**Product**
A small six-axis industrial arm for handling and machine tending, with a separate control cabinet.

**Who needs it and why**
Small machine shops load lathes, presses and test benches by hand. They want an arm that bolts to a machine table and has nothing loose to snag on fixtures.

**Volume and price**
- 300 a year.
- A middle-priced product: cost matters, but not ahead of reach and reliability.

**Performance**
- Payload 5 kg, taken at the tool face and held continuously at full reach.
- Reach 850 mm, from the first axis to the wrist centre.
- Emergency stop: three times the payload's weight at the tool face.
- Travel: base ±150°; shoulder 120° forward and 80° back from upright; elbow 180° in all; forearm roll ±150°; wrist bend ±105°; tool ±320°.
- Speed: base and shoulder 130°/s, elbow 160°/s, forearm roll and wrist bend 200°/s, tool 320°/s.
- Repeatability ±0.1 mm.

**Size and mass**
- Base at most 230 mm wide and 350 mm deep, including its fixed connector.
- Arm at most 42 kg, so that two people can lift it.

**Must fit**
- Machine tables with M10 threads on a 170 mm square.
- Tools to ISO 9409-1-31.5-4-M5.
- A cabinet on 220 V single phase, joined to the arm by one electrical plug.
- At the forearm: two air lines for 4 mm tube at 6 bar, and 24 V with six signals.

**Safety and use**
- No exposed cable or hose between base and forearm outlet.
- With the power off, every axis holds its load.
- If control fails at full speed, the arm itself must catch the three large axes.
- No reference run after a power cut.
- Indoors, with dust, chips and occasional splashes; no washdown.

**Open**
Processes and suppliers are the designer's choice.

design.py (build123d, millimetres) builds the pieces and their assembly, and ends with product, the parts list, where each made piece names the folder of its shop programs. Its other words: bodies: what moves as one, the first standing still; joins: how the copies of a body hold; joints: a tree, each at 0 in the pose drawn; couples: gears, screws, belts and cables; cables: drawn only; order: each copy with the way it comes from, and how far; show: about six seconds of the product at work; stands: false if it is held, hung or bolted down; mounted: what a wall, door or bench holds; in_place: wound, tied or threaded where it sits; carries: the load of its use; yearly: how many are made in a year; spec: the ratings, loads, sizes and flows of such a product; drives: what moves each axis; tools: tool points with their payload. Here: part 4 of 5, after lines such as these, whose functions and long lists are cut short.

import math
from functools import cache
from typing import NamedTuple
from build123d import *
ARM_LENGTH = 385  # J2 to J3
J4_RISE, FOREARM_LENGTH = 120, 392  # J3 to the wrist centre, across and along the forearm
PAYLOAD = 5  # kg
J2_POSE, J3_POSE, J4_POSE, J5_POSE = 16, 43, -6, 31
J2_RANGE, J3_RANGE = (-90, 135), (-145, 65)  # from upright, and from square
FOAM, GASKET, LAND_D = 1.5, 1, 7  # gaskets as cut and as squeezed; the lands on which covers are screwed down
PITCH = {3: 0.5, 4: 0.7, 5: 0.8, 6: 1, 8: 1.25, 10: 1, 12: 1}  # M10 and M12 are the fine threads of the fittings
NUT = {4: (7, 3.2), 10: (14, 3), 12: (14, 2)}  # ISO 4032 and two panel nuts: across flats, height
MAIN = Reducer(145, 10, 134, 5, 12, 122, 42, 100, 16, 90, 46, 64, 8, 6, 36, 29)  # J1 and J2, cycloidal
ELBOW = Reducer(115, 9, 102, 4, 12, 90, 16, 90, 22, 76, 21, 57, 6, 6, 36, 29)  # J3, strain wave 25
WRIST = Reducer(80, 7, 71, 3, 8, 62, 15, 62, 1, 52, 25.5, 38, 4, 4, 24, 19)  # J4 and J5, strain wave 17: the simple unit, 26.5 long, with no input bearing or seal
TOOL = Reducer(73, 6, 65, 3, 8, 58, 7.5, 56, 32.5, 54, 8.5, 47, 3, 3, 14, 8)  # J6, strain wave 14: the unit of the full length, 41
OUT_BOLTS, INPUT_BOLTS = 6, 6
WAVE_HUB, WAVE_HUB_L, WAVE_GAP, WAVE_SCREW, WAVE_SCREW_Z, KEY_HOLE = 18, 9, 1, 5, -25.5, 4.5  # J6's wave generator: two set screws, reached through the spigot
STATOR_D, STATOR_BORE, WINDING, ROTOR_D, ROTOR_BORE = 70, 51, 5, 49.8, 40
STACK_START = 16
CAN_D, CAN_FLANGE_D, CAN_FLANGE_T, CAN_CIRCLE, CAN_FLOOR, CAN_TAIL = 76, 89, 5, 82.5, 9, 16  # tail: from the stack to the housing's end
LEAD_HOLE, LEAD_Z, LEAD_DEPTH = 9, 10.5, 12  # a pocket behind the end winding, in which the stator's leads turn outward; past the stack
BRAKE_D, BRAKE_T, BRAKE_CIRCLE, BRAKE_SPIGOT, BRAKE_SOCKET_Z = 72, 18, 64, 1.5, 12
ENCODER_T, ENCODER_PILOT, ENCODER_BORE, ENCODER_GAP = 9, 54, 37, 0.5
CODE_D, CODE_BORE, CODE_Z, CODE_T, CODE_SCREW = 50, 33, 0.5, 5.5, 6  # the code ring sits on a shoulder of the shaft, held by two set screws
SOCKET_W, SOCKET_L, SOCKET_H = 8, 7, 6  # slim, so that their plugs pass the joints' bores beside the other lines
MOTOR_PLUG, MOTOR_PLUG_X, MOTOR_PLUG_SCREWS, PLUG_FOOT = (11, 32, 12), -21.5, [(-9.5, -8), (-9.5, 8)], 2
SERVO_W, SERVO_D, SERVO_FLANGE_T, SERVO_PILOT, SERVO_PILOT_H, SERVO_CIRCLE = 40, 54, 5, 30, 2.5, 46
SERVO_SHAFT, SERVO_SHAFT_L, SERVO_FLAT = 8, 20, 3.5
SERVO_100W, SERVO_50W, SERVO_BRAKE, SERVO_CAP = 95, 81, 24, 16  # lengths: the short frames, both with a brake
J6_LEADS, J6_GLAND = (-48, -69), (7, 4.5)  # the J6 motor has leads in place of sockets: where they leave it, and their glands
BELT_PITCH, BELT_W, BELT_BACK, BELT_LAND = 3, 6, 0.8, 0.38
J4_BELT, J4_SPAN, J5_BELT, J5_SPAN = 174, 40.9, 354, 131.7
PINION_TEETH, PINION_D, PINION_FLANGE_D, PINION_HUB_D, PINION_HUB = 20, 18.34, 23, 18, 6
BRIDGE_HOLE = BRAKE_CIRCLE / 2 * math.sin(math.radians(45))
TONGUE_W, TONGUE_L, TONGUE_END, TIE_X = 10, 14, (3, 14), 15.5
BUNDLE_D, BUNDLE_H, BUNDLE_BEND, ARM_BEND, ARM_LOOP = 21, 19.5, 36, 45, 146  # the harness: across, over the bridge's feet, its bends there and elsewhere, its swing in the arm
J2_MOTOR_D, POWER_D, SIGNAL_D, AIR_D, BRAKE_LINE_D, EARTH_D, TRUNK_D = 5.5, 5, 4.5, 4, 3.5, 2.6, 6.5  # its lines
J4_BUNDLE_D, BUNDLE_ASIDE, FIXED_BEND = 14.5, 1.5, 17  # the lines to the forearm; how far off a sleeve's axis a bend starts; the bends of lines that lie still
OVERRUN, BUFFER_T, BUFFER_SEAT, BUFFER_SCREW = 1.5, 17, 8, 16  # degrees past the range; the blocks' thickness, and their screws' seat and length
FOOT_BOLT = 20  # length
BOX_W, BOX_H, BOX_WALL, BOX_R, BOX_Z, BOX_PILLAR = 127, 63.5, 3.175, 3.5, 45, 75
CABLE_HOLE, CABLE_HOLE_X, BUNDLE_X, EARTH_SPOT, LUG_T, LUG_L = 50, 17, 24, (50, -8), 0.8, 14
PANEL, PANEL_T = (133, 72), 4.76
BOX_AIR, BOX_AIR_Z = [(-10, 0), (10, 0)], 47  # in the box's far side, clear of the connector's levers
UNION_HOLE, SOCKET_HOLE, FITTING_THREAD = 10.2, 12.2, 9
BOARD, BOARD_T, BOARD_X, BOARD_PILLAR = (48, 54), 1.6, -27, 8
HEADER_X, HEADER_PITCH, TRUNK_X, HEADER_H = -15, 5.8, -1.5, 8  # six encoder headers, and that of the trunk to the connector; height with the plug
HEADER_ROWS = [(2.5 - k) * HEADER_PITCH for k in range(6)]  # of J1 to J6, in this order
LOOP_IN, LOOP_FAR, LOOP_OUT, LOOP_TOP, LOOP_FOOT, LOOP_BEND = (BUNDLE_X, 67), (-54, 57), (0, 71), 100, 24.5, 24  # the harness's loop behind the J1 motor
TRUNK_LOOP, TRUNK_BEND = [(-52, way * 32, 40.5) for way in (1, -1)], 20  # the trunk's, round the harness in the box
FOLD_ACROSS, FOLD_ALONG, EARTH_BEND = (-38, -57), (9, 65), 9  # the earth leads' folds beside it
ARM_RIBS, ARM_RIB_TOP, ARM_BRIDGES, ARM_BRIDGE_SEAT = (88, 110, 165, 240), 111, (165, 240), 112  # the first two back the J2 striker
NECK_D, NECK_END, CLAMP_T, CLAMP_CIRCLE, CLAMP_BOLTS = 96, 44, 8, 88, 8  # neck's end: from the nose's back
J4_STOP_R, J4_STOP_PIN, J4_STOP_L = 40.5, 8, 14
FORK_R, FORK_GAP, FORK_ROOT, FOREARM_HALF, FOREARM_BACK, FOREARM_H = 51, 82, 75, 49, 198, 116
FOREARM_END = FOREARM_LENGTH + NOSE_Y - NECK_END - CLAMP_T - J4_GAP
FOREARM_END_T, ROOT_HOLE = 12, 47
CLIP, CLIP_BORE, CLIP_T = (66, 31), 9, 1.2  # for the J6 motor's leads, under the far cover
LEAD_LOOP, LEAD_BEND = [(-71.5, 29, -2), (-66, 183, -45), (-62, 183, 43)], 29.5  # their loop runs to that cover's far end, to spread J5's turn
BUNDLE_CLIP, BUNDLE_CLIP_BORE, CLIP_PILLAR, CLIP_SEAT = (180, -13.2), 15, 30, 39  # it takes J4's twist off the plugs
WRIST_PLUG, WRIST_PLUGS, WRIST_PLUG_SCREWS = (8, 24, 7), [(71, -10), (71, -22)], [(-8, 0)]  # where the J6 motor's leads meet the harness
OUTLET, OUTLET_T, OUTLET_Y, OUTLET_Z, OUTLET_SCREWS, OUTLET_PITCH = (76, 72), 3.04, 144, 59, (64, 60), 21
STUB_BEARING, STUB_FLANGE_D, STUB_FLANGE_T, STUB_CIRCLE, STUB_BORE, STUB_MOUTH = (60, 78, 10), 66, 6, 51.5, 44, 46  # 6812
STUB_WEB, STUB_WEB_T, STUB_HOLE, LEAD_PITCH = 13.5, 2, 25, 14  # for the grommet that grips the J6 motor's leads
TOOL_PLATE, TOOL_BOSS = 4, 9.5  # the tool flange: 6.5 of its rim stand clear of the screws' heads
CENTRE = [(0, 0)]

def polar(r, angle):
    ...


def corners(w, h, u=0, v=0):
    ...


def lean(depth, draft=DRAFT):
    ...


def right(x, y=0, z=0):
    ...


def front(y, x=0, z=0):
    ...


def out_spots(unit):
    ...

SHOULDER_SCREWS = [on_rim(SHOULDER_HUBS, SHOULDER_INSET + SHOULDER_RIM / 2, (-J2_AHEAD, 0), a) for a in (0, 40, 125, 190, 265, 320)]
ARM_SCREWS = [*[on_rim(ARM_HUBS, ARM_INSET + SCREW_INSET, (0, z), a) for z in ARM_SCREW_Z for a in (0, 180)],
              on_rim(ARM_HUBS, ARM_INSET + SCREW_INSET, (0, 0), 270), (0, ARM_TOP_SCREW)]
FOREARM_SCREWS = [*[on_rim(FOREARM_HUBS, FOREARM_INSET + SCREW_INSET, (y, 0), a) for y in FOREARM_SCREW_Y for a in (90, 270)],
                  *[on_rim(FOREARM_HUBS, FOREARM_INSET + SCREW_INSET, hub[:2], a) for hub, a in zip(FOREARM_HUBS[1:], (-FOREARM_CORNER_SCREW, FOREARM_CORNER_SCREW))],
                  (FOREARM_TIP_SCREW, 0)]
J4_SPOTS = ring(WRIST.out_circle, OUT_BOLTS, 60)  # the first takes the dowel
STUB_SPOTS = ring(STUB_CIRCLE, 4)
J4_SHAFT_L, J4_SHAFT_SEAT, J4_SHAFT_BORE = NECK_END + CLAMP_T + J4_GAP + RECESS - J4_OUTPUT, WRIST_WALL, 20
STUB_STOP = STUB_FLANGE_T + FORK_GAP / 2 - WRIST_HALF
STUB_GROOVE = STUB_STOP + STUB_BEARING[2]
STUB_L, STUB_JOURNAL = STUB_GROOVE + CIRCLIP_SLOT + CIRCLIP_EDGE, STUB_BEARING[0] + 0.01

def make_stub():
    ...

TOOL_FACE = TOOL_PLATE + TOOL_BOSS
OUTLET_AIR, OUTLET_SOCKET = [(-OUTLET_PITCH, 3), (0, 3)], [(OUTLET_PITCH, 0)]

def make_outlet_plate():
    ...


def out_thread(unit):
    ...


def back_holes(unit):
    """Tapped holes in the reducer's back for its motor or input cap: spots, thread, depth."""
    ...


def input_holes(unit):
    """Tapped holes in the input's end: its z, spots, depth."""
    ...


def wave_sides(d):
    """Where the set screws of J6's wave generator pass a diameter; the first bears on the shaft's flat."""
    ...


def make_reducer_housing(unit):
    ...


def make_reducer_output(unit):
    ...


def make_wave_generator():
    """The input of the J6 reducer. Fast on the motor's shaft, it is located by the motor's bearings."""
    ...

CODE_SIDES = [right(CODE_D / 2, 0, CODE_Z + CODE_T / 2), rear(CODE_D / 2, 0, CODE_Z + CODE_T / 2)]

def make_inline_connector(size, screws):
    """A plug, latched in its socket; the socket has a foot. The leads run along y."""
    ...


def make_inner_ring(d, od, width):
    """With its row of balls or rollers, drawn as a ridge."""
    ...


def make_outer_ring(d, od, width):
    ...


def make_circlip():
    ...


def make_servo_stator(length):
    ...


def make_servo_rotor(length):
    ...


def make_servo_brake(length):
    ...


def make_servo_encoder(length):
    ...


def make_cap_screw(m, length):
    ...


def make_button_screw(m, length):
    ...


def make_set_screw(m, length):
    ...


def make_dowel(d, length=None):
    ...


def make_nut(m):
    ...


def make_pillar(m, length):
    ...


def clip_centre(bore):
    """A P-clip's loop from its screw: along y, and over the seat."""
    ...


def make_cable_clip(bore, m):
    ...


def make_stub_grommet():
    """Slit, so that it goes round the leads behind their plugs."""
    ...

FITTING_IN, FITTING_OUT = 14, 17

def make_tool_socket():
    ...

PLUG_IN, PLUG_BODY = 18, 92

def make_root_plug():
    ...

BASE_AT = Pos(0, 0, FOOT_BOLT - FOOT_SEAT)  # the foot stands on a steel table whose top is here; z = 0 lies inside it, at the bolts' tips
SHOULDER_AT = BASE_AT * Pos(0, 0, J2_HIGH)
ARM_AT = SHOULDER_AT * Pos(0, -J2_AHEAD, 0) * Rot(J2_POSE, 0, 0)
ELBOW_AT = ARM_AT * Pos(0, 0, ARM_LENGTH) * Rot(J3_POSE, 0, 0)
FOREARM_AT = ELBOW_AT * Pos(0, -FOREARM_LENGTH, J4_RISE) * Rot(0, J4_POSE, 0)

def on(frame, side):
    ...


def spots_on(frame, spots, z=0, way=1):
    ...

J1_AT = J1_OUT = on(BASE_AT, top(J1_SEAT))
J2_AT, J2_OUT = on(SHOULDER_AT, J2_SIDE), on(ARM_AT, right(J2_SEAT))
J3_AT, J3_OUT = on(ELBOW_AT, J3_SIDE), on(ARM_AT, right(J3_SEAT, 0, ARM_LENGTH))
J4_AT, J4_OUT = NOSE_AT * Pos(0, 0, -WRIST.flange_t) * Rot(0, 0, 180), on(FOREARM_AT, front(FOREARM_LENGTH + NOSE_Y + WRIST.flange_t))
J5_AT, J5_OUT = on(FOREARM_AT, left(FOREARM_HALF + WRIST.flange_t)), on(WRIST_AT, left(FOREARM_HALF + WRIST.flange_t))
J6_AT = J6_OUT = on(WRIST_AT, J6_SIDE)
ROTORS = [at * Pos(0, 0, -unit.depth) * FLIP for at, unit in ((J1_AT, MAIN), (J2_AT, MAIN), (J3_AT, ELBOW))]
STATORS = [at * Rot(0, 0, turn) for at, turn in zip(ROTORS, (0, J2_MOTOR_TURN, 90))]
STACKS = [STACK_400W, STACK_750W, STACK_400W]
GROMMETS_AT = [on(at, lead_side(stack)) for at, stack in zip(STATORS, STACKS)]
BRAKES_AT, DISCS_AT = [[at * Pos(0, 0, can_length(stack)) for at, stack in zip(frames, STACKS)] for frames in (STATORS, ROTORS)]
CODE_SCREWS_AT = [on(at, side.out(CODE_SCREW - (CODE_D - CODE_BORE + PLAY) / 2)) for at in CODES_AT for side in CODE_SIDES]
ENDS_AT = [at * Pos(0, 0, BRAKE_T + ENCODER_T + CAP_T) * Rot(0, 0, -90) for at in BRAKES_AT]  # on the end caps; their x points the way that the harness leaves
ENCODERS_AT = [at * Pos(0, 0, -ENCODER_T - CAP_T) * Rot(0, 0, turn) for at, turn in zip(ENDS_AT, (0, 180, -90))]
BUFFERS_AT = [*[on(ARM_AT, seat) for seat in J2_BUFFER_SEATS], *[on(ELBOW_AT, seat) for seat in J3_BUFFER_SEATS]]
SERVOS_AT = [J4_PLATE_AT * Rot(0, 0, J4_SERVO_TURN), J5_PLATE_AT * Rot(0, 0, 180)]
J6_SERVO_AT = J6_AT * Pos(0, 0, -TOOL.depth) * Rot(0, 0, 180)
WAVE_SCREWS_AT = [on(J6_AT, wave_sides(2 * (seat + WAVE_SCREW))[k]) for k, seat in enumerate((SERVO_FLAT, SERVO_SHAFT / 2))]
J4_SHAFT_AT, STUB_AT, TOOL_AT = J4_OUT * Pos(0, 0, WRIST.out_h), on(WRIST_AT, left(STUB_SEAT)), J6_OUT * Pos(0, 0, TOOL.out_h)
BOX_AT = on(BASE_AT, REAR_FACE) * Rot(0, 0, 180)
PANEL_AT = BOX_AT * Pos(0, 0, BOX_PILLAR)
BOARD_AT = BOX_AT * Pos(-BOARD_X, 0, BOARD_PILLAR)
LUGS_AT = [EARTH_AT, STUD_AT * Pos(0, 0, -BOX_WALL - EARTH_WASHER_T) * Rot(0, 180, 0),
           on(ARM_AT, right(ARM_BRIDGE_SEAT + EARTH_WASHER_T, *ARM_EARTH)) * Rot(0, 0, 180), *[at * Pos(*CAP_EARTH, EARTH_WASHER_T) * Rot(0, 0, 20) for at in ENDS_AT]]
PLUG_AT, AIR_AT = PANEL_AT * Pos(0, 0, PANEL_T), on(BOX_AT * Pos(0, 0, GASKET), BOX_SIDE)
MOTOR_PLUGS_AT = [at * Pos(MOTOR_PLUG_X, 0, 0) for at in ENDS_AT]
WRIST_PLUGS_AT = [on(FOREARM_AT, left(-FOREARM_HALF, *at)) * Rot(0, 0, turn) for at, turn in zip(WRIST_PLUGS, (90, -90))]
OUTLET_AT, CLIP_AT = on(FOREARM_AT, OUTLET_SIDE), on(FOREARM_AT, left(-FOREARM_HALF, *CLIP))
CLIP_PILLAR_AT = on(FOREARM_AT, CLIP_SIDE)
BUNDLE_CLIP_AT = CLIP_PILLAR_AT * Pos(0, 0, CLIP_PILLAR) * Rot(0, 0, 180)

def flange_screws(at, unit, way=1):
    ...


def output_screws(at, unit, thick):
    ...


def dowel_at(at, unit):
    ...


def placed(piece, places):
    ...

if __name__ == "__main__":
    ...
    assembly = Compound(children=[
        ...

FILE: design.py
        *placed(make_cap_screw(4, 20), spots_on(J4_SHAFT_AT, J4_SPOTS[1:], J4_SHAFT_L + FOREARM_END_T)),  # Forearm screw
        on(FOREARM_AT, front(FORK_ROOT)) * make_root_plug(),  # Root plug-1
        OUTLET_AT * make_outlet_plate(),  # Outlet plate-1
        *placed(make_button_screw(3, 10), spots_on(OUTLET_AT, corners(*OUTLET_SCREWS), OUTLET_T)),  # Outlet plate screw
        *placed(make_tool_socket(), spots_on(OUTLET_AT, OUTLET_SOCKET, OUTLET_T)),  # Tool socket
        *placed(make_nut(12), spots_on(OUTLET_AT, OUTLET_SOCKET, 0, -1)),  # Socket nut
        CLIP_AT * make_cable_clip(CLIP_BORE, 3),  # Cable clip-1
        CLIP_AT * Pos(0, 0, 2 * CLIP_T) * make_cap_screw(3, 8),  # Clip screw-1
        CLIP_PILLAR_AT * make_pillar(4, CLIP_PILLAR),  # Clip pillar-1
        BUNDLE_CLIP_AT * make_cable_clip(BUNDLE_CLIP_BORE, 4),  # Bundle clip-1
        BUNDLE_CLIP_AT * Pos(0, 0, 2 * CLIP_T) * make_cap_screw(4, 10),  # Bundle clip screw-1
        *placed(make_inline_connector(WRIST_PLUG, WRIST_PLUG_SCREWS), WRIST_PLUGS_AT),  # Wrist connector
        *placed(make_cap_screw(3, 8), [place for at in WRIST_PLUGS_AT for place in spots_on(at, WRIST_PLUG_SCREWS, PLUG_FOOT)]),  # Wrist connector screw

        STUB_AT * make_stub(),  # Stub-1
        *placed(make_cap_screw(3, 30), spots_on(STUB_AT, STUB_SPOTS, STUB_L)),  # Stub screw
        STUB_AT * Pos(0, 0, STUB_WEB) * make_stub_grommet(),  # Stub grommet-1
        STUB_AT * Pos(0, 0, STUB_STOP) * make_inner_ring(*STUB_BEARING),  # Stub bearing inner ring-1
        STUB_AT * Pos(0, 0, STUB_STOP) * make_outer_ring(*STUB_BEARING),  # Stub bearing outer ring-1
        STUB_AT * Pos(0, 0, STUB_GROOVE) * make_circlip(),  # Circlip-1
        J6_AT * make_reducer_housing(TOOL),  # Tool reducer housing-1
        J6_OUT * make_reducer_output(TOOL),  # Tool reducer output-1
        J6_AT * make_wave_generator(),  # Tool reducer input-1
        *placed(make_set_screw(3, WAVE_SCREW), WAVE_SCREWS_AT),  # Wave generator screw
        J6_SERVO_AT * make_servo_stator(SERVO_50W),  # Servo 50 W stator-1
        J6_SERVO_AT * make_servo_rotor(SERVO_50W),  # Servo 50 W rotor-1
        J6_SERVO_AT * make_servo_brake(SERVO_50W),  # Servo 50 W brake-1
        J6_SERVO_AT * make_servo_encoder(SERVO_50W),  # Servo 50 W encoder-1
        *placed(make_cap_screw(3, 12), flange_screws(J6_AT, TOOL)),  # Tool reducer screw
        *placed(make_cap_screw(3, 10), output_screws(J6_OUT, TOOL, TOOL_PLATE)),  # Tool flange screw
        *placed(make_dowel(3), dowel_at(J6_OUT, TOOL)),  # Tool dowel
    ])


# ================================================================ harness
X, Y, Z, LEFT, FRONT, BACK = (1, 0, 0), (0, 1, 0), (0, 0, 1), (-1, 0, 0), (0, -1, 0), (0, 0, -1)


def point(frame, at=(0, 0, 0)):
    return [round(v, 3) for v in (frame * Pos(*at)).position]


def way(frame, toward=(0, 0, 1)):
    return [round(v, 5) for v in ((frame * Pos(*toward)).position - frame.position).normalized()]


def station(body, frame, at, toward):
    return [body, point(frame, at), way(frame, toward)]


def backward(stations):
    return [[body, at, [-v for v in toward]] for body, at, toward in stations[::-1]]


def along(body, frame, *places):
    return [station(body, frame, at, toward) for at, toward in places]


def via(body, frame, *places, bend=FIXED_BEND, twist=0):
    """Corners of a route, each rounded by a bend; a bundle may turn about itself at each."""
    return [(body, (frame * Pos(*at)).position, bend, twist) for at in places]


def route(*runs, across=Z):
    """The straights and arcs through corners, as stations with a way across that is carried along."""
    bodies, points, bends, twists = zip(*[corner for run in runs for corner in run])
    ways = [(b - a).normalized() for a, b in zip(points, points[1:])]
    across = ways[0].cross(Vector(across)).cross(ways[0]).normalized()
    stations = [(bodies[0], points[0], ways[0], across)]
    for body, at, bend, twist, into, out in zip(bodies[1:], points[1:], bends[1:], twists[1:], ways, ways[1:] + ways[-1:]):
        across, turn = across.rotate(Axis((0, 0, 0), into), twist), into.get_angle(out)
        if not bend or turn < 0.01:
            across = out.cross(across).cross(out).normalized()
            stations.append((body, at, out, across))
            continue
        hinge, start, inward = Axis((0, 0, 0), into.cross(out)), at - into * lean(bend, turn / 2), into.cross(out).cross(into).normalized() * bend
        steps = 1 + int(turn // 50)
        stations += [(body, start + inward - inward.rotate(hinge, a), into.rotate(hinge, a), across.rotate(hinge, a)) for a in [k * turn / steps for k in range(steps + 1)]]
        across = stations[-1][3]
    return [here for here, ahead in zip(stations, stations[1:]) if (ahead[1] - here[1]).dot(here[2]) > 1] + stations[-1:]


def lane(stations, u=0, v=0):
    """One line's place in a bundle."""
    return [[body, [round(c, 3) for c in at + across * u + toward.cross(across) * v], [round(c, 5) for c in toward]] for body, at, toward, across in stations]


def branch(line, ahead, bend, *runs):
    """A line that leaves its bundle: it runs straight on to a first corner."""
    body, at, toward = line[-1]
    return line[:-1] + lane(route([(body, Vector(at), 0, 0), (body, Vector(at) + Vector(toward) * ahead, bend, 0)], *runs, across=(1, 2, 3)))


def lay_up(names, d, start):
    """The lanes of lines that lie side by side in a bundle of diameter d: the first in its middle, the others round it."""
    arcs = [2 * math.degrees(math.asin(LINES[name] / (d - LINES[name]))) for name in names[1:]]
    return {names[0]: (0, 0), **{name: polar((d - LINES[name]) / 2, start + (sum(arcs[:k]) + arcs[k] / 2) * 360 / sum(arcs)) for k, name in enumerate(names[1:])}}


def cable(d, finish, *runs):
    return {"d": d, "finish": finish, "through": [place for run in runs for place in run]}


DRIVE_BODIES, ARM_RUN, INSERT, TIE = ("base", "shoulder", "elbow"), ARM_BRIDGE_SEAT + BUNDLE_H, PANEL_T - PLUG_IN, BRIDGE_HOLE + TIE_X
LINES = {"J1 motor": POWER_D, "J2 motor": J2_MOTOR_D, "J3 motor": POWER_D, **{f"J{n} brake": BRAKE_LINE_D for n in (1, 2, 3)},
         "J4 power": POWER_D, "J5 power": POWER_D, "J6 power": SIGNAL_D, **{f"J{n} encoder": SIGNAL_D for n in range(1, 7)},
         "tool": SIGNAL_D, "air 1": AIR_D, "air 2": AIR_D, "earth": EARTH_D}
# Places in the bundle as it is tied to a motor's bridge: toward the end cap, and across. The thick lines lie on the outside of the bend
LANES = {"J2 motor": (-7.4, -1.3), "J2 brake": (-7.4, 3.9), "J2 encoder": (-5.3, -6), "J3 motor": (-0.8, -7.7), "J3 brake": (7.3, -4.4), "J3 encoder": (4, -6.9),
         "J4 power": (-1, -2.6), "J4 encoder": (3.8, -2.2), "J5 power": (-3.2, 2), "J5 encoder": (-4.3, 6.7), "J6 power": (0.1, 8), "J6 encoder": (4.5, 6.6),
         "tool": (1.7, 3), "air 1": (7.5, 3.5), "air 2": (8.2, -0.7), "earth": (4.9, 1.3),
         "J1 motor": (2.5, 13), "J1 brake": (-2.5, 12.5)}  # these two run beside it, and leave before its first tie
J4_LANES = lay_up(["tool", "air 2", "air 1", "J6 encoder", "J6 power", "J5 encoder", "J5 power"], J4_BUNDLE_D, 230)


def tied(k):
    return via(DRIVE_BODIES[k], ENDS_AT[k], (TIE, 0, BUNDLE_H), bend=0)


def over_cap(k, twist=0):
    return via(DRIVE_BODIES[k], ENDS_AT[k], (-BUNDLE_ASIDE, 0, BUNDLE_H), bend=BUNDLE_BEND, twist=twist)


def in_sleeve(k, depth, twist=0):
    return via(DRIVE_BODIES[k], ENDS_AT[k], (-BUNDLE_ASIDE, 0, -depth), bend=0, twist=twist)


# Each joint twists the bundle between two ties. J1's turn is spread over a loop that stands in the shoulder, J4's over one in the elbow's tail
OVER_LOOP = [*via("base", BOX_AT, (-BUNDLE_X, 0, 0)), *via("base", BASE_AT, (*LOOP_IN, BOX_Z), (*LOOP_IN, LOOP_TOP), (*LOOP_FAR, LOOP_TOP), bend=LOOP_BEND)]
TO_J1 = [*OVER_LOOP, *via("base", BASE_AT, (*LOOP_FAR, 70))]
TO_BASE = [*OVER_LOOP, *via("base", BASE_AT, (*LOOP_FAR, LOOP_FOOT), (*LOOP_OUT, LOOP_FOOT), bend=LOOP_BEND), *tied(0)]
TO_SHOULDER = [*TO_BASE, *over_cap(0), *in_sleeve(0, 75, 34), *in_sleeve(0, 135, 34),
               *via("shoulder", SHOULDER_AT, (0, 0, -75), (37, 10, 48), (-55, 47, 38), (-73, 45, -70), bend=ARM_BEND),
               *via("shoulder", ENDS_AT[1], (TIE + 19, 0, BUNDLE_H), bend=ARM_BEND), *tied(1)]
TO_ARM = [*TO_SHOULDER, *over_cap(1), *in_sleeve(1, 60),
          *via("upper arm", ARM_AT, (ARM_LOOP, 0, 0), (ARM_RUN, 0, ARM_BRIDGES[0] - 20), bend=ARM_BEND),
          *via("upper arm", ARM_AT, (ARM_RUN, 0, ARM_BRIDGES[1] - TIE_X), bend=0)]
TO_ELBOW = [*TO_ARM, *via("upper arm", ARM_AT, (ARM_RUN, 0, ARM_BRIDGES[1] + 20), (ARM_LOOP, 0, ARM_LENGTH), bend=ARM_BEND),
            *in_sleeve(2, 70, 17), *over_cap(2, 17), *tied(2)]
TO_J4 = [*TO_ELBOW, *via("elbow", ENDS_AT[2], (90, 0, BUNDLE_H), bend=ARM_BEND), *via("elbow", ELBOW_AT, (0, 150, J4_RISE), (0, 75, J4_RISE), bend=ARM_BEND)]
THROUGH_J4 = [*via("elbow", ELBOW_AT, *[(0, y, J4_RISE) for y in (30, -20, -65)], twist=30),
              *via("forearm", FOREARM_AT, *[(0, FOREARM_END + y, 0) for y in (55, 10, -35)], twist=30), *via("forearm", FOREARM_AT, (0, BUNDLE_CLIP[0] - 4.5, 0))]


def bundled(name, corners):
    return lane(route(corners, across=LEFT), *LANES[name])


def to_forearm(name):
    return bundled(name, TO_J4) + lane(route(THROUGH_J4, across=way(ELBOW_AT, X)), *J4_LANES[name])


def socket(body, frame, at, out, reach=FIXED_BEND, bend=FIXED_BEND):
    """The last corner before a socket that looks out, and the socket."""
    return via(body, frame, Vector(at) + Vector(out) * reach, at, bend=bend)


def from_insert(line):
    return backward(branch(backward(line), BOX_PILLAR + INSERT, 0))


def from_header(line, row):
    header = socket("base", BOARD_AT, (HEADER_X, HEADER_ROWS[row], BOARD_T + HEADER_H), Z, bend=14)
    return backward(branch(backward(line), BOARD_PILLAR + BOARD_T + HEADER_H + FIXED_BEND, 14, header))


def motor_plug(k, high, *corners):
    """The last corners of a line to a hollow motor's connector."""
    return via(DRIVE_BODIES[k], ENDS_AT[k], *corners) + socket(DRIVE_BODIES[k], MOTOR_PLUGS_AT[k], (0, -MOTOR_PLUG[1] / 2, high), FRONT, 20)


def encoder_socket(k):
    return socket(DRIVE_BODIES[k], ENCODERS_AT[k], (BRAKE_D / 2 + SOCKET_H, 0, ENCODER_T / 2), X)


def servo_socket(k, encoder):
    z = (SERVO_CAP / 2 if encoder else SERVO_CAP + SERVO_BRAKE / 2) - SERVO_100W
    return socket(("elbow", "forearm")[k], SERVOS_AT[k], (SERVO_W / 2 + SOCKET_H, 0, z), X)


def main_lines():
    """To the motors and brakes of J1 to J3."""
    for kind, high, finish in (("motor", 9, "orange rubber"), ("brake", 3.5, "grey rubber")):
        runs = [branch(bundled(f"J1 {kind}", TO_J1), 36 + high, FIXED_BEND, motor_plug(0, high, (13, -60, high))),
                branch(bundled(f"J2 {kind}", TO_SHOULDER), 85 + high, FIXED_BEND, motor_plug(1, high, (-56, -36, high + 3))),
                branch(bundled(f"J3 {kind}", TO_ELBOW), 20, FIXED_BEND, motor_plug(2, high, (58, -47, high + 9)))]
        yield from [cable(LINES[f"J{n} {kind}"], finish, from_insert(run)) for n, run in enumerate(runs, 1)]


def encoder_lines():
    runs = [lane(route(via("base", BOX_AT, (-12, 15, 0)), encoder_socket(0))),
            branch(bundled("J2 encoder", TO_SHOULDER), 96, FIXED_BEND, encoder_socket(1)),
            branch(bundled("J3 encoder", TO_ELBOW), 27, FIXED_BEND, via("elbow", ENDS_AT[2], (60, -60, 0)), encoder_socket(2)),
            to_servo("J4 encoder"), to_servo("J5 encoder"), to_wrist("J6 encoder")]
    yield from [cable(SIGNAL_D, "green rubber", from_header(run, row)) for row, run in enumerate(runs)]


def to_servo(name):
    encoder = "encoder" in name
    if "J4" in name:
        return branch(bundled(name, TO_ELBOW), 40, FIXED_BEND, via("elbow", ELBOW_AT, (-52 + 12 * encoder, 75, 68 + 9 * encoder)), servo_socket(0, encoder))
    x = (-18, -38)[encoder]
    return branch(to_forearm(name), 9, FIXED_BEND, via("forearm", FOREARM_AT, (x / 2, J5_SPAN + 13, -32), (x, J5_SPAN - 42, -37)), servo_socket(1, encoder))


def to_wrist(name):
    encoder = "encoder" in name
    return [*to_forearm(name), *along("forearm", FOREARM_AT, ((-22, 159, 6 * encoder - 4), LEFT), ((-38, 158, 6 * encoder - 5), LEFT), ((-55, 140, -9 + 6 * encoder), FRONT),
                                      ((-FOREARM_HALF - WRIST_PLUG[2] / 2, WRIST_PLUGS[0][0] + WRIST_PLUG[1] / 2, WRIST_PLUGS[1 - encoder][1]), FRONT))]


def servo_lines():
    for name, run in (("J4 power", to_servo), ("J5 power", to_servo), ("J6 power", to_wrist)):
        yield cable(LINES[name], "orange rubber", from_insert(run(name)))


def wrist_leads():
    """The J6 motor's own leads: through the stub's grommet, round a loop that takes J5's turn, and through a clip to their plugs."""
    x, z = -FOREARM_HALF - clip_centre(CLIP_BORE)[1], CLIP[1] - clip_centre(CLIP_BORE)[0]
    loop = route(via("forearm", FOREARM_AT, *LEAD_LOOP, (x, CLIP[0] + 25, z), (x, CLIP[0] + 5, z), bend=LEAD_BEND), across=way(FOREARM_AT, BACK))
    for side, lead, (plug_y, plug_z), finish in zip((-1, 1), J6_LEADS, WRIST_PLUGS[::-1], ("orange rubber", "green rubber")):
        off = -side * SIGNAL_D / 2
        bend, end = (z + off - plug_z) / 2, plug_y - WRIST_PLUG[1] / 2
        inside = route(via("wrist", J6_SERVO_AT, *[(SERVO_W / 2 + J6_GLAND[1] + out, 0, lead) for out in (0, 6.5)], bend=14),
                       via("wrist", STUB_AT, *[(side * LEAD_PITCH / 2, 0, STUB_WEB + up) for up in (-6, STUB_WEB_T)], bend=14))
        yield cable(SIGNAL_D, finish, lane(inside), lane(loop, off),
                    along("forearm", FOREARM_AT, ((x, end, z + off), FRONT), ((x + 1, end - bend, plug_z + bend), BACK),
                          ((-FOREARM_HALF - WRIST_PLUG[2] / 2, end, plug_z), Y)))

def motor_leads():
    """From each hollow motor's phases, thermal protector, brake and earth lug to the socket on its end cap."""
    cores = [*[(1.6, finish, polar(1, 120 * k)) for k, finish in enumerate(("red", "white", "black"))], *[(0.8, "yellow", polar(1.5, angle)) for angle in (60, 300)]]
    for k, (body, stack) in enumerate(zip(DRIVE_BODIES, STACKS)):
        end, face, z = ENDS_AT[k], MOTOR_PLUG[1] / 2, STACK_START + stack
        run = route(via(body, STATORS[k], (28.5, 0, z + WINDING), (30.5, 0, z + LEAD_Z), (CAN_D / 2 + 9, 0, z + LEAD_Z), bend=6),
                    via(body, end, (MOTOR_PLUG_X, 38, 6), (MOTOR_PLUG_X, face, 6), bend=10), across=way(STATORS[k], LEFT))
        yield from [cable(d, f"{finish} plastic", lane(run, *at)) for d, finish, at in cores]
        yield cable(2.5, "grey plastic", [station(body, BRAKES_AT[k], (BRAKE_D / 2 + SOCKET_H, 0, BRAKE_SOCKET_Z), X)],
                    along(body, end, ((-3, 52, -9), (-0.3, 0, 1)), ((-13, 38, 10), (-0.6, -1, 0)), ((MOTOR_PLUG_X + 2.5, face, 10), FRONT)))
        yield cable(EARTH_D, "green-yellow plastic", [station(body, LUGS_AT[k + 3], (0, LUG_L - 2, 2), Y)],
                    along(body, end, ((-15, 45, 3.5), LEFT), ((-25, 34, 5), FRONT), ((MOTOR_PLUG_X - 3, face, 5), FRONT)))


def tool_lines():
    for name, (u, v), port in zip(("air 1", "air 2", "tool"), OUTLET_AIR + OUTLET_SOCKET, [*BOX_AIR, None]):
        run = to_forearm(name)
        run = backward(branch(backward(run), BOX_AIR_Z + GASKET, FIXED_BEND, socket("base", AIR_AT, (*port, -FITTING_IN), BACK))) if port else from_insert(run)
        run = branch(run, 11 if port else 17, FIXED_BEND, socket("forearm", OUTLET_AT, (u, v, OUTLET_T - FITTING_IN), BACK, 9))
        yield cable(LINES[name], "blue plastic" if port else "black rubber", run)


def earth_fold(v, *beyond):
    """From the connector to the base's wall, back again along the box's side, and across its mouth."""
    (inner, outer), (wall, mouth) = FOLD_ACROSS, FOLD_ALONG
    return via("base", BOX_AT, (inner, v, BOX_PILLAR + INSERT), (inner, v, wall), (outer, v, wall), *[(*at, mouth) for at in [(outer, v), *beyond]], bend=EARTH_BEND)


def earth_leads():
    """From the connector's earth terminal to the base, to the box, and with the harness to the upper arm."""
    lugs = [socket(body, lug, (0, LUG_L - 2, 2), Y, reach, EARTH_BEND) for body, lug, reach in zip(("base", "base", "upper arm"), LUGS_AT, (14, 22, 12))]
    runs = [lane(route(earth_fold(12, (-43, 26)), lugs[0])), lane(route(earth_fold(-14), lugs[1]))]
    runs.append(branch(from_insert(bundled("earth", TO_ARM)), 8, FIXED_BEND, lugs[2]))
    yield from [cable(EARTH_D, "green-yellow plastic", run) for run in runs]


TRUNK = cable(TRUNK_D, "green rubber", lane(route(socket("base", BOARD_AT, (TRUNK_X, 0, BOARD_T + HEADER_H), Z, 22.5, TRUNK_BEND)[::-1],
                                                  via("base", BOX_AT, *TRUNK_LOOP, bend=TRUNK_BEND),
                                                  socket("base", PANEL_AT, (TRUNK_X - BOARD_X, 0, INSERT), BACK, 21.5, TRUNK_BEND))))


# ================================================================ product
def copies(name, count, group=0):
    """The names of one set of like copies; group counts the sets."""
    return [f"{name}-{group * count + k + 1}" for k in range(count)]


def unit(name, k, parts=("housing", "output", "input")):
    return [f"{name} {part}-{k}" for part in parts]


def made(name, material, finish, **more):
    return {name: {"folder": name.lower().replace(" ", "_"), "material": material, "finish": finish, **more}}


def bought(name, what, material, finish, grams, threads=(), **more):
    return {name: {"bought": what, "material": material, "finish": finish, "grams": grams, **({"threads": list(threads)} if threads else {}), **more}}


def standard(size, *names, finish="blackened steel"):
    return {name: {"bought": size, "finish": finish} for name in names}


def threads(spots, d, start, end, male=False):
    return [{"male": male, "d": d, "pitch": PITCH[d], "from": [u, v, start], "to": [u, v, end]} for u, v in spots]


def set_threads(sides, depth):
    """M3 threads that go in from the sides of a hub."""
    return [{"male": False, "d": 3, "pitch": PITCH[3], "from": point(side.at()[0], (0, 0, -depth)), "to": point(side.at()[0])} for side in sides]


def reducer_pieces(name, what, u, finish, grams):
    back, m, deep = back_holes(u)
    end, spots, depth = input_holes(u)
    tapped = set_threads(wave_sides(WAVE_HUB), WAVE_HUB / 2 - SERVO_FLAT) if u == TOOL else threads(spots, 3, end, end + depth)
    return {**bought(f"{name} housing", what, "alloy steel", finish, grams[0], threads(back, m, -u.depth, deep - u.depth)),
            **bought(f"{name} output", what, "bearing steel", "bright steel", grams[1], threads(out_spots(u), u.out_bolt, u.out_h, u.out_h - out_thread(u))),
            **bought(f"{name} input", what, "alloy steel", "bright steel", grams[2], tapped)}


def frameless_pieces(size, what, grams):
    return {**bought(f"Stator {size}", what, "laminated silicon steel", "steel", grams[0]), **bought(f"Windings {size}", what, "copper, potted", "copper", grams[1]),
            **bought(f"Rotor {size}", what, "steel ring with neodymium magnets", "nickel", grams[2])}


def servo_pieces(name, what, grams):
    return {**bought(f"{name} stator", what, "aluminium and steel", "aluminium", grams[0]), **bought(f"{name} rotor", what, "steel", "bright steel", grams[1]),
            **bought(f"{name} encoder", what, "PBT", "red plastic", grams[2]), **(bought(f"{name} brake", what, "steel", "black paint", grams[3]) if grams[3:] else {})}


def bearing_pieces(name, what, grams):
    return {**bought(f"{name} inner ring", what, "bearing steel", "ground steel", grams[0]),
            **bought(f"{name} outer ring", what, "bearing steel", "ground steel", grams[1])}


def pillar_piece(name, m, length, grams):
    return bought(name, f"male-female hexagon standoff M{m} x {length}, zinc steel", "zinc steel", "zinc steel", grams,
                  threads(CENTRE, m, 0, -2 * m, True) + threads(CENTRE, m, length, length - min(2.5 * m, length - 1)))


CAST, WHITE = "aluminium A356", "#e6eaec paint"
RINGS, SERVO_PARTS, GEAR_PARTS = ("inner ring", "outer ring"), ("stator", "brake", "encoder"), ("housing", "output")
DRIVES = [("Cycloidal reducer", 1, "400 W-1"), ("Cycloidal reducer", 2, "750 W-1"), ("Elbow reducer", 1, "400 W-2")]  # reducer, its copy and the motor of J1 to J3
FIXTURE_PLUGS = copies("Fixture hole plug", 7)


def earth_point(n):
    return [f"Toothed washer-{n}", f"Earth lug-{n}"]


def brake_screws(k):
    return [*copies("Brake screw", 2, k), *copies("Sunk brake screw", 2, k)]


def input_fixed(k):
    """What holds the input of J4 or J5."""
    return [f"Input bearing outer ring-{k + 1}", f"Input cap-{k + 1}", *copies("Input cap screw", 4, k)]


def drive_fixed(k):
    reducer, copy, motor = DRIVES[k]
    return [f"{reducer} housing-{copy}", *[f"{part} {motor}" for part in ("Motor housing", "Stator", "Windings")],
            *[f"{part}-{k + 1}" for part in ("Lead grommet", "Motor bearing outer ring", "Brake", "Encoder", "End cap", "Motor connector", "Motor earth screw",
                                            "Cable bridge", "Cable tie")],
            *earth_point(k + 4), *copies("Motor housing screw", 4, k), *brake_screws(k), *copies("Motor connector screw", 2, k)]


def drive_rotor(k):
    reducer, copy, motor = DRIVES[k]
    return [f"{reducer} input-{copy}", f"Rotor {motor}", f"Rotor shaft {motor}",
            *[f"{part}-{k + 1}" for part in ("Motor bearing inner ring", "Brake disc", "Encoder ring")], *copies("Rotor shaft screw", INPUT_BOLTS, k),
            *copies("Encoder set screw", 2, k)]


def drive_joins(k):
    motor = DRIVES[k][2]
    return [[f"Stator {motor}", f"Motor housing {motor}", "glue"], [f"Rotor {motor}", f"Rotor shaft {motor}", "glue"],
            [f"Motor bearing inner ring-{k + 1}", f"Rotor shaft {motor}", "press"],
            [f"Lead grommet-{k + 1}", f"Motor housing {motor}", "press"]]


def put(names, frame, toward=(0, 0, 1), travel=40):
    return {"put": [names] if isinstance(names, str) else names, "from": way(frame, toward), "travel": travel}


def group(name, first, *steps):
    return {"group": name, "steps": [{"put": [first] if isinstance(first, str) else first}, *steps]}


def drive_steps(k):
    reducer, copy, motor = DRIVES[k]
    at, n = ROTORS[k], k + 1
    return [group(f"J{n} rotor", f"Rotor shaft {motor}", put(f"Rotor {motor}", at, travel=100), put(unit("Motor bearing", n, RINGS), at, travel=60)),
            group(f"J{n} stator", f"Motor housing {motor}", put([f"Stator {motor}", f"Windings {motor}"], at, BACK, 70), put(f"Lead grommet-{n}", GROMMETS_AT[k])),
            group(f"J{n} drive", unit(reducer, copy), put(f"@J{n} rotor", at), put(copies("Rotor shaft screw", INPUT_BOLTS, k), at, travel=110),
                  put(f"@J{n} stator", at, travel=110),
                  put(copies("Motor housing screw", 4, k), at, travel=110), put([f"Brake-{n}", f"Brake disc-{n}"], at),
                  put(f"Encoder ring-{n}", at), *[put(f"Encoder set screw-{j + 1}", CODE_SCREWS_AT[j]) for j in (2 * k, 2 * k + 1)],
                  put(f"Encoder-{n}", at), put(f"End cap-{n}", at), put(f"Cable bridge-{n}", at), put(brake_screws(k), at, travel=80),
                  put(f"Motor connector-{n}", at), put(copies("Motor connector screw", 2, k), at),
                  *[put(name, at) for name in (*earth_point(k + 4), f"Motor earth screw-{n}")],
                  put(f"J{n} sleeve-1", at, BACK, 170))]


def input_group(k):
    """A simple unit's wave generator comes loose, so it stands on the anvil while its bearing is pressed on."""
    return group(f"J{k + 4} input", f"Wrist reducer input-{k + 1}", put(unit("Input bearing", k + 1, RINGS), (J4_AT, J5_AT)[k], BACK, 50))


def input_steps(k):
    at, n = (J4_AT, J5_AT)[k], k + 1
    return [put(names, at, BACK, 50) for names in (f"@J{k + 4} input", f"Input cap-{n}", copies("Input cap screw", 4, k), f"Reducer pulley-{n}",
                                                   copies("Pulley screw", INPUT_BOLTS, k))]


def servo_steps(k):
    at = SERVOS_AT[k]
    return group(f"J{k + 4} motor", f"Motor plate-{k + 1}", put(unit("Servo 100 W", k + 1, ("rotor", *SERVO_PARTS)), at, BACK),
                 put(copies("Servo screw", 2, k), at, BACK, 110), put(f"Motor pulley-{k + 1}", at),
                 put(f"Pulley set screw-{k + 1}", at, (1, 0, 0)))


def buffer_steps(axis, first):
    return [put(name, BUFFERS_AT[first + k]) for k in range(2) for name in (f"{axis} buffer-{k + 1}", f"Buffer screw-{first + k + 1}")]


def cover_steps(gasket, cover, screws, at):
    return [put(gasket, at), put(cover, at), put(screws, at)]


def hinge(name, carrier, moves, frame, toward=(0, 0, 1), **more):
    return {"name": name, "type": "hinge", "on": carrier, "moves": moves, "at": point(frame), "axis": way(frame, toward), **more}


def geared(follows, drive, ratio, reducer, copy):
    return {"follows": follows, "drive": drive, "ratio": ratio, "between": unit(reducer, copy, ("input", "output")), "unit": True}


product = {
    "name": "Six-axis industrial arm",
    "yearly": 300,
    "pieces": {
        # The castings are ordered in temper T6: the foundry solution-treats, quenches and ages them before they are milled
        **{name: piece for casting in ("Base", "Shoulder", "Upper arm", "Elbow housing", "J4 housing", "Forearm", "Wrist", "Shoulder cover", "Arm cover",
                                       "Elbow lid", "Forearm cover") for name, piece in made(casting, CAST, WHITE).items()},
        # The gaskets are closed-cell nitrile sponge, squeezed by a third; they are drawn as cut
        **{name: piece for gasket in ("Shoulder", "Lid", "Arm", "Elbow", "Forearm", "Box", "Bottom", "Outlet")
           for name, piece in made(f"{gasket} gasket", "foam", "grey foam").items()},
        **{name: piece for axis in ("J1", "J2", "J3") for name, piece in made(f"{axis} sleeve", "acetal (POM)", "white plastic").items()},
        **made("J4 sleeve", "aluminium 6061-T6", "aluminium"), **made("End cap", "aluminium 6061-T6", "aluminium"),
        **made("Cable guide", "acetal (POM)", "white plastic"), **made("Sleeve bush", "acetal (POM)", "white plastic"),
        **made("Input cap", "aluminium 6061-T6", "aluminium"), **made("Motor block", "aluminium 6061-T6", "aluminium"),
        **made("J4 stop key", "steel C45", "blackened steel"),
        **made("Stop block", "steel C45", "blackened steel"), **made("Stop pin", "mild steel S235", "blackened steel"),
        **made("Shoulder lid", "aluminium 5052-H32", WHITE), **made("Outlet plate", "aluminium 5052-H32", WHITE),
        **made("Rating plate", "aluminium 5052-H32", "white paint"),
        **made("Connector box", "aluminium 6063-T6", "#b9c0c4 paint"), **made("Connector plate", "mild steel S235", "black paint"),
        **made("Bottom plate", "aluminium 5052-H32", "aluminium"),
        **made("Motor housing 400 W", "aluminium 6061-T6", "aluminium"), **made("Motor housing 750 W", "aluminium 6061-T6", "aluminium"),
        **made("Rotor shaft 400 W", "steel C45", "blackened steel"), **made("Rotor shaft 750 W", "steel C45", "blackened steel"),
        **made("J4 shaft", "cast iron", "blackened steel"), **made("Seal ring", "stainless steel 303", "stainless steel"),
        **made("Clamp ring", "steel C45", WHITE),
        **made("Stub", "steel C45", "blackened steel"), **made("Tool flange", "stainless steel 303", "stainless steel"),
        **made("Reducer pulley", "aluminium 6061-T6", "aluminium"), **made("Motor plate", "aluminium 6061-T6", "aluminium"),
        **made("Cable bridge", "steel DC01", "zinc steel"), **made("Battery board", "FR4", "green"),

        **reducer_pieces("Cycloidal reducer", "cycloidal reducer, hollow unit 145, 121 to 1, 167 N m, bore 29, with main bearings, sealed and greased", MAIN,
                         "black paint", (2200, 1400, 300)),
        **reducer_pieces("Elbow reducer", "strain wave reducer, hollow unit 25, 100 to 1, 67 N m, 157 N m peak, 284 N m momentary, bore 29, "
                         "with crossed roller bearing, sealed and greased", ELBOW, "grey steel", (1150, 400, 250)),
        **reducer_pieces("Wrist reducer", "strain wave reducer, simple hollow unit 17 of the high-torque series, 26.5 long, 50 to 1, 21 N m, 44 N m peak, bore 19, "
                         "with crossed roller bearing, greased", WRIST, "grey steel", (270, 210, 80)),
        **reducer_pieces("Tool reducer", "strain wave reducer, unit 14, 41 long, 50 to 1, 5.4 N m, with crossed roller bearing, sealed and greased", TOOL,
                         "bright steel", (390, 100, 35)),
        **frameless_pieces("400 W", "frameless servo motor 70 x 18, bore 40, 220 V, 400 W, 1.25 N m, 3.5 N m peak, 3000 rpm, with thermal protector", (190, 80, 113)),
        **frameless_pieces("750 W", "frameless servo motor 70 x 36, bore 40, 220 V, 750 W, 2.4 N m, 7 N m peak, 3000 rpm, with thermal protector", (405, 80, 205)),
        **servo_pieces("Servo 100 W", "AC servo motor 40 square, 220 V, 100 W, 0.32 N m, 3000 rpm (6000 at most), with 24 V brake and "
                       "17-bit multi-turn encoder with overheat alarm", (330, 100, 40, 190)),
        **servo_pieces("Servo 50 W", "AC servo motor 40 square, 81 long, 220 V, 50 W, 0.16 N m, 3000 rpm, with 24 V brake of 0.3 N m, "
                       "17-bit multi-turn encoder with overheat alarm, and two flexing leads", (200, 70, 40, 190)),
        **bought("Brake", "hollow spring-applied brake 3.2 N m, 24 V 9 W, bore 35, 72 x 18", "steel", "black paint", 290),
        **bought("Brake disc", "hollow spring-applied brake 3.2 N m, 24 V 9 W, bore 35, 72 x 18", "steel", "steel", 55),
        **bought("Encoder", "read head of a multi-turn absolute kit encoder 19 bit, 5 V, 72 x 9, air gap 0.5", "aluminium", "aluminium", 50),
        **bought("Encoder ring", "code ring of a kit encoder on a hub with two M3 threads, 33 x 50 x 5.5", "steel", "bright steel", 45,
                 set_threads(CODE_SIDES, (CODE_D - CODE_BORE) / 2)),
        **bearing_pieces("Motor bearing", "ball bearing 6807-2RS, 35 x 47 x 7", (13, 16)),
        **bearing_pieces("Input bearing", "double-row angular contact ball bearing 3806-2RZ, 30 x 42 x 10, with non-contact seals", (17, 21)),
        **bearing_pieces("Stub bearing", "ball bearing 6812-2RS, 60 x 78 x 10", (48, 56)),
        **bearing_pieces("J4 bearing", "ball bearing 16010 C3, 50 x 80 x 10", (78, 102)),
        **bought("J4 seal", "rotary shaft seal 56 x 70 x 8, type A, nbr", "rubber", "black rubber", 18),
        **bought("Circlip", "shaft circlip DIN 471 60 x 2, groove 57 x 2.15", "spring steel", "blackened spring steel", 13),
        **bought("J4 belt", f"timing belt HTD {J4_BELT}-3M, 6 wide, endless, {J4_BELT // BELT_PITCH} teeth", "rubber", "black rubber", 3, flexible=True),
        **bought("J5 belt", f"timing belt HTD {J5_BELT}-3M, 6 wide, endless, {J5_BELT // BELT_PITCH} teeth", "rubber", "black rubber", 5, flexible=True),
        **bought("Motor pulley", f"timing pulley HTD 3M, {PINION_TEETH} teeth, 6 mm belt, bore 8", "aluminium 6061", "aluminium", 9,
                 set_threads([right(PINION_HUB_D / 2, 0, PINION_HUB / 2)], (PINION_HUB_D - SERVO_SHAFT) / 2)),
        **bought("Stop buffer", "polyurethane bush for a 12 pin, 17 x 15, 90 Shore A", "polyurethane rubber", "black rubber", 2.2),
        **bought("J2 buffer", "polyurethane buffer block 34 x 17 x 42 for one M5 screw, 95 Shore A", "polyurethane rubber", "natural white rubber", 25),
        **bought("J3 buffer", "polyurethane buffer block 22 x 17 x 42 for one M5 screw, 90 Shore A", "polyurethane rubber", "natural white rubber", 15),
        **bought("J4 buffer", "polyurethane bar 9 x 8, cut 20 long, 95 Shore A", "polyurethane rubber", "natural white rubber", 1.7),
        **bought("Root plug", "rubber blanking plug for a 47 hole in 5 mm", "rubber", "dark grey rubber", 16),
        **bought("Connector", "heavy-duty rectangular connector, bulkhead housing size 16B with two end levers and gasket, 72-pole insert, 250 V 10 A, with earth",
                 "aluminium", "dark grey paint", 240),
        **bought("Motor connector", "latching keyed plug and socket with a screw foot, 8 poles, 250 V 15 A, 11 x 12 x 32", "pa66", "black plastic", 7),
        **bought("Wrist connector", "latching keyed plug and socket with a screw foot, 8 poles, 250 V 3 A, 8 x 7 x 24", "pa66", "black plastic", 2.5),
        **bought("Air union", "push-in bulkhead union M10 x 1 with face seal, 4 mm tube, 10 bar", "brass", "black plastic", 11,
                 threads(CENTRE, 10, 0, -FITTING_THREAD, True)),
        **bought("Union nut", "locknut sold with the union, M10 x 1, 14 across flats, 3 thick", "brass", "nickel", 2.3, threads(CENTRE, 10, 0, NUT[10][1])),
        **bought("Socket nut", "locknut sold with the socket, M12 x 1, 14 across flats, 2 thick", "brass", "nickel", 1, threads(CENTRE, 12, 0, NUT[12][1])),
        **bought("Tool socket", "M12 panel socket with face seal, 8 poles, 30 V 2 A", "brass", "black plastic", 14, threads(CENTRE, 12, 0, -FITTING_THREAD, True)),
        **bought("Earth lug", "ring terminal M4 for 1.5 mm2, tinned", "copper", "tin", 0.8),
        **bought("Toothed washer", "toothed lock washer DIN 6797 A 4.3, 8 x 0.5", "spring steel", "zinc steel", 0.1),
        **bought("Lead grommet", "silicone push-in grommet, bore 5, for a 9 hole", "rubber", "black rubber", 0.3),
        **bought("Stub grommet", "slit rubber grommet for two 4.5 cables, for a 25 hole in a 2 mm wall", "rubber", "black rubber", 4),
        **bought("Cable tie", "cable tie 3.6 x 140, nylon, 180 N", "pa66", "natural white nylon", 0.7, flexible=True),
        **bought("Cable clip", "nylon P-clip 9", "pa66", "natural white nylon", 1), **bought("Bundle clip", "nylon P-clip 15", "pa66", "natural white nylon", 1.2),
        **pillar_piece("Box pillar", 4, BOX_PILLAR, 25), **pillar_piece("Board pillar", 3, BOARD_PILLAR, 1.6),
        **pillar_piece("Clip pillar", 4, CLIP_PILLAR, 9),
        **standard("ISO4762 M3x6", "Board screw", "Motor connector screw"),
        **standard("ISO4762 M3x8", "Bridge screw", "Pulley screw", "Clip screw", "Wrist connector screw", "Input cap screw"),
        **standard("ISO4762 M3x10", "Rotor shaft screw", "Motor housing screw", "Clamp ring screw", "Tool flange screw"),
        **standard("ISO4762 M3x12", "Wrist flange screw", "Tool reducer screw"), **standard("ISO4762 M3x30", "Stub screw"), **standard("ISO4762 M3x40", "Brake screw"),
        **standard("ISO4762 M3x35", "Sunk brake screw"), **standard("ISO4762 M4x25", "Motor block screw"),
        **standard("ISO4762 M4x6", "Motor earth screw"), **standard("ISO4762 M4x10", "Connector screw", "Servo screw", "Earth screw", "Bundle clip screw"),
        **standard("ISO4762 M4x12", "Arm cover screw", "Motor plate screw", "Wrist output screw"),
        **standard("ISO4762 M4x16", "Shoulder cover screw", "Elbow lid screw", "Forearm cover screw", "Elbow flange screw"),
        **standard("ISO4762 M4x20", "Forearm screw"), **standard(f"ISO4762 M5x{BUFFER_SCREW}", "Buffer screw"),
        **standard("ISO4762 M5x20", "Cycloidal flange screw"), **standard("ISO4762 M6x16", "J4 housing screw"),
        **standard("ISO4762 M6x20", "Elbow output screw"), **standard("ISO4762 M8x20", "Stop block screw"), **standard("ISO4762 M8x30", "Cycloidal output screw"),
        **standard(f"ISO4762 M10x{FOOT_BOLT}", "Foot bolt"), **standard("ISO7380 M3x10", "Outlet plate screw"),
        **standard("ISO7380 M4x8", "Bottom plate screw"), **standard("ISO7380 M4x10", "Shoulder lid screw", "Connector plate screw", "Box earth screw"),
        **standard("ISO4026 M3x5", "Pulley set screw", "Wave generator screw"), **standard(f"ISO4026 M3x{CODE_SCREW}", "Encoder set screw"),
        **standard("ISO4026 M6x6", "Grease plug", "Gauge hole plug", "Fixture hole plug", "Stop pin screw"), **standard("ISO4026 M6x6", "Base plug", finish="zinc steel"),
        **standard("ISO4026 M5x6", "Ear plug"), **standard("ISO4026 M8x8", "Pad plug"),
        **standard("ISO2338 6x12", "Main dowel"), **standard("ISO2338 10x20", "Stop block dowel"),
        **standard("ISO2338 4x8", "Small dowel"), **standard("ISO2338 3x6", "Tool dowel"), **standard(f"ISO2338 {J4_STOP_PIN}x{J4_STOP_L}", "J4 stop pin"),
        **standard("ISO7089 M4", "Motor plate washer"), **standard("ISO7089 M8", "Output washer"), **standard("ISO4032 M4", "Box earth nut"),
    },
    "bodies": {
        "base": ["Base-1", *drive_fixed(0)],
        "shoulder": ["Shoulder-1", "Cycloidal reducer output-1", "Main dowel-1", "J1 sleeve-1", "Cable guide-1", *copies("Cycloidal output screw", OUT_BOLTS), *drive_fixed(1),
                     *copies("Output washer", OUT_BOLTS), *copies("Cycloidal flange screw", MAIN.bolts, 1), "Gauge hole plug-1", "Stop pin-1", "Stop buffer-1", "Stop pin screw-1",
                     "Shoulder gasket-1", "Shoulder cover-1", *copies("Shoulder cover screw", len(SHOULDER_SCREWS)), "Lid gasket-1", "Shoulder lid-1",
                     *copies("Shoulder lid screw", 4)],
        "upper arm": ["Upper arm-1", "Cycloidal reducer output-2", "Elbow reducer output-1", "Main dowel-2", "Main dowel-3", "J2 sleeve-1", "J3 sleeve-1",
                      *copies("Cycloidal output screw", OUT_BOLTS, 1), *copies("Output washer", OUT_BOLTS, 1), *copies("Elbow output screw", OUT_BOLTS),
                      *copies("J2 buffer", 2), *copies("Buffer screw", 2), *earth_point(3), "Earth screw-2", *FIXTURE_PLUGS[:4], "Ear plug-1",
                      "Cable guide-2", "Cable guide-3", "Cable bridge-4", "Cable bridge-5", "Cable tie-4", "Cable tie-5", *copies("Bridge screw", 4),
                      "Arm gasket-1", "Arm cover-1", *copies("Arm cover screw", len(ARM_SCREWS))],
        "elbow": ["Elbow housing-1", *drive_fixed(2), *copies("Elbow flange screw", ELBOW.bolts), "Elbow gasket-1", "Elbow lid-1",
                  *copies("Elbow lid screw", 4), "J4 housing-1", *copies("J4 housing screw", 4), "Small dowel-4", "Small dowel-5",
                  *copies("J3 buffer", 2), *copies("Buffer screw", 2, 1), *FIXTURE_PLUGS[4:],
                  "Grease plug-1", "J4 bearing outer ring-1", "Clamp ring-1", "J4 seal-1", "J4 stop pin-1", *copies("Clamp ring screw", CLAMP_BOLTS),
                  "Wrist reducer housing-1", *copies("Wrist flange screw", WRIST.bolts), *input_fixed(0), "Motor block-1", *copies("Motor block screw", 2),
                  "Motor plate-1", *copies("Motor plate washer", 2), *copies("Motor plate screw", 2),
                  *unit("Servo 100 W", 1, SERVO_PARTS), *copies("Servo screw", 2), "J4 belt-1"],
        "forearm": ["Forearm-1", "Wrist reducer output-1", "J4 sleeve-1", "Sleeve bush-1", "J4 shaft-1", "Small dowel-1", "Small dowel-3",
                    "J4 stop key-1", *copies("J4 buffer", 2), *input_fixed(1),
                    *copies("Wrist output screw", OUT_BOLTS), "J4 bearing inner ring-1", "Seal ring-1", *copies("Forearm screw", 5), "Root plug-1",
                    "Wrist reducer housing-2", *copies("Wrist flange screw", WRIST.bolts, 1), "Motor plate-2", *copies("Motor plate washer", 2, 1),
                    *copies("Motor plate screw", 2, 1), *unit("Servo 100 W", 2, SERVO_PARTS), *copies("Servo screw", 2, 1), "J5 belt-1",
                    "Clip pillar-1", "Bundle clip-1", "Bundle clip screw-1", *copies("Wrist connector", 2), *copies("Wrist connector screw", 2),
                    "Stub bearing outer ring-1", "Cable clip-1", "Clip screw-1", "Outlet gasket-1", "Outlet plate-1", *copies("Outlet plate screw", 4),
                    *copies("Air union", 2, 1), *copies("Union nut", 2, 1), "Tool socket-1", "Socket nut-1",
                    *copies("Forearm gasket", 2), *copies("Forearm cover", 2), *copies("Forearm cover screw", 2 * len(FOREARM_SCREWS))],
        "wrist": ["Wrist-1", "Wrist reducer output-2", "Small dowel-2", *copies("Wrist output screw", OUT_BOLTS, 1), "Stub-1", *copies("Stub screw", 4),
                  "Stub bearing inner ring-1", "Circlip-1", "Stub grommet-1",
                  "Tool reducer housing-1", *copies("Tool reducer screw", TOOL.bolts), *unit("Servo 50 W", 1, SERVO_PARTS), *copies("Servo screw", 2, 2)],
        "flange": ["Tool flange-1", "Tool reducer output-1", "Tool dowel-1", *copies("Tool flange screw", OUT_BOLTS)],
        **{f"J{k + 1} rotor": drive_rotor(k) for k in range(3)},
        **{f"J{k + 4} input": [f"Wrist reducer input-{k + 1}", f"Input bearing inner ring-{k + 1}", f"Reducer pulley-{k + 1}", *copies("Pulley screw", INPUT_BOLTS, k)]
           for k in range(2)},
        **{f"J{k + 4} rotor": [f"Servo 100 W rotor-{k + 1}", f"Motor pulley-{k + 1}", f"Pulley set screw-{k + 1}"] for k in range(2)},
        "J6 rotor": ["Servo 50 W rotor-1", "Tool reducer input-1", *copies("Wave generator screw", 2)],
    },
    # Every screw is set with medium thread locker, which also seals the tapped holes that go through. The reducers' flanges and pilots, the input caps,
    # the J4 housing and the clamp ring are bedded in liquid sealant, the motor block and plates in thermal paste. These hold no piece and are not listed
    "joins": [
        *[join for k in range(3) for join in drive_joins(k)], *[[f"Cable tie-{k}", f"Cable bridge-{k}", "tie"] for k in range(1, 6)],
        ["Rating plate-1", "Base-1", "glue"],
        ["Stop buffer-1", "Stop pin-1", "press"], ["J4 sleeve-1", "Wrist reducer output-1", "glue"],
        ["J4 bearing inner ring-1", "J4 shaft-1", "press"], ["Seal ring-1", "J4 shaft-1", "press"],
        *[[f"Input bearing inner ring-{k}", f"Wrist reducer input-{k}", "press"] for k in (1, 2)],
        ["Cable guide-1", "Shoulder-1", "press"], ["Cable guide-2", "Upper arm-1", "press"], ["Cable guide-3", "Upper arm-1", "press"],
        ["Sleeve bush-1", "J4 sleeve-1", "press"], *[[f"J4 buffer-{k}", "J4 stop key-1", "glue"] for k in (1, 2)],
        # Dowels are m6 in H7 holes, a light drive fit, and slip into the next piece; they and the seal are drawn at their nominal size
        ["J4 stop pin-1", "Clamp ring-1", "press"], ["Stop block dowel-1", "Base-1", "press"],
        ["Main dowel-1", "Shoulder-1", "press"], ["Main dowel-2", "Upper arm-1", "press"], ["Main dowel-3", "Upper arm-1", "press"],
        ["Small dowel-1", "Wrist reducer output-1", "press"], ["Small dowel-2", "Wrist reducer output-2", "press"], ["Small dowel-3", "J4 shaft-1", "press"],
        ["Small dowel-4", "Elbow housing-1", "press"], ["Small dowel-5", "Elbow housing-1", "press"],
        ["Tool dowel-1", "Tool flange-1", "press"], ["J4 seal-1", "Clamp ring-1", "press"],
        ["Root plug-1", "Forearm-1", "snap"], ["Stub grommet-1", "Stub-1", "snap"],
        ["Stub bearing inner ring-1", "Stub-1", "press"], ["Circlip-1", "Stub-1", "snap"],
    ],
    "joints": [
        hinge("J1", "base", "shoulder", J1_AT, range=[-170, 170]),
        hinge("J2", "shoulder", "upper arm", J2_AT, range=[end - J2_POSE for end in J2_RANGE]),
        hinge("J3", "upper arm", "elbow", J3_AT, range=[end - J3_POSE for end in J3_RANGE]),
        hinge("J4", "elbow", "forearm", J4_AT, BACK, range=[-170 - J4_POSE, 170 - J4_POSE]),
        hinge("J5", "forearm", "wrist", J5_AT, BACK, range=[-115 - J5_POSE, 115 - J5_POSE]),
        hinge("J6", "wrist", "flange", J6_AT, range=[-360, 360]),
        hinge("J1 rotor", "base", "J1 rotor", J1_AT), hinge("J2 rotor", "shoulder", "J2 rotor", J2_AT), hinge("J3 rotor", "elbow", "J3 rotor", J3_AT),
        hinge("J4 input", "elbow", "J4 input", J4_AT, BACK), hinge("J4 rotor", "elbow", "J4 rotor", SERVOS_AT[0], BACK),
        hinge("J5 input", "forearm", "J5 input", J5_AT, BACK), hinge("J5 rotor", "forearm", "J5 rotor", SERVOS_AT[1]),
        hinge("J6 rotor", "wrist", "J6 rotor", J6_AT),
    ],
    "couples": [
        geared("J1 rotor", "J1", 121, "Cycloidal reducer", 1), geared("J2 rotor", "J2", 121, "Cycloidal reducer", 2),
        geared("J3 rotor", "J3", 100, "Elbow reducer", 1),
        geared("J4 input", "J4", -50, "Wrist reducer", 1), geared("J5 input", "J5", -50, "Wrist reducer", 2), geared("J6 rotor", "J6", -50, "Tool reducer", 1),
        *[{"follows": f"J{k + 3} rotor", "drive": f"J{k + 3} input", "between": [f"Motor pulley-{k}", f"Reducer pulley-{k}"], "belt": f"J{k + 3} belt-1"}
          for k in (1, 2)],
    ],
    # Each rating is the lower of the reducer's and of motor x ratio x efficiency (0.8 cycloidal, 0.7 strain wave, 0.97 belt)
    # J4 and J5 allow 0.25 N m for the reducer's drag: (0.32 x 2 x 0.97 - 0.25) x 50 = 18.5 N m; their motors turn 3750 rpm at full speed
    # J6's brake holds 0.3 x 50 = 15 N m
    "drives": [
        {"joint": "J1", "by": ["Stator 400 W-1", "Rotor 400 W-1"], "rated": 120, "peak": 335, "speed": 148, "brake": True},
        {"joint": "J2", "by": ["Stator 750 W-1", "Rotor 750 W-1"], "rated": 167, "peak": 412, "speed": 148, "brake": True},
        {"joint": "J3", "by": ["Stator 400 W-2", "Rotor 400 W-2"], "rated": 67, "peak": 157, "speed": 180, "brake": True},
        {"joint": "J4", "by": ["Servo 100 W stator-1", "Servo 100 W rotor-1"], "rated": 17, "peak": 43, "speed": 225, "brake": True},
        {"joint": "J5", "by": ["Servo 100 W stator-2", "Servo 100 W rotor-2"], "rated": 17, "peak": 43, "speed": 225, "brake": True},
        {"joint": "J6", "by": ["Servo 50 W stator-1", "Servo 50 W rotor-1"], "rated": 5.4, "peak": 16.8, "speed": 360, "brake": True},
    ],
    "tools": [{"on": "Tool flange-1", "at": point(TOOL_AT, (0, 0, TOOL_FACE)), "payload_kg": PAYLOAD}],
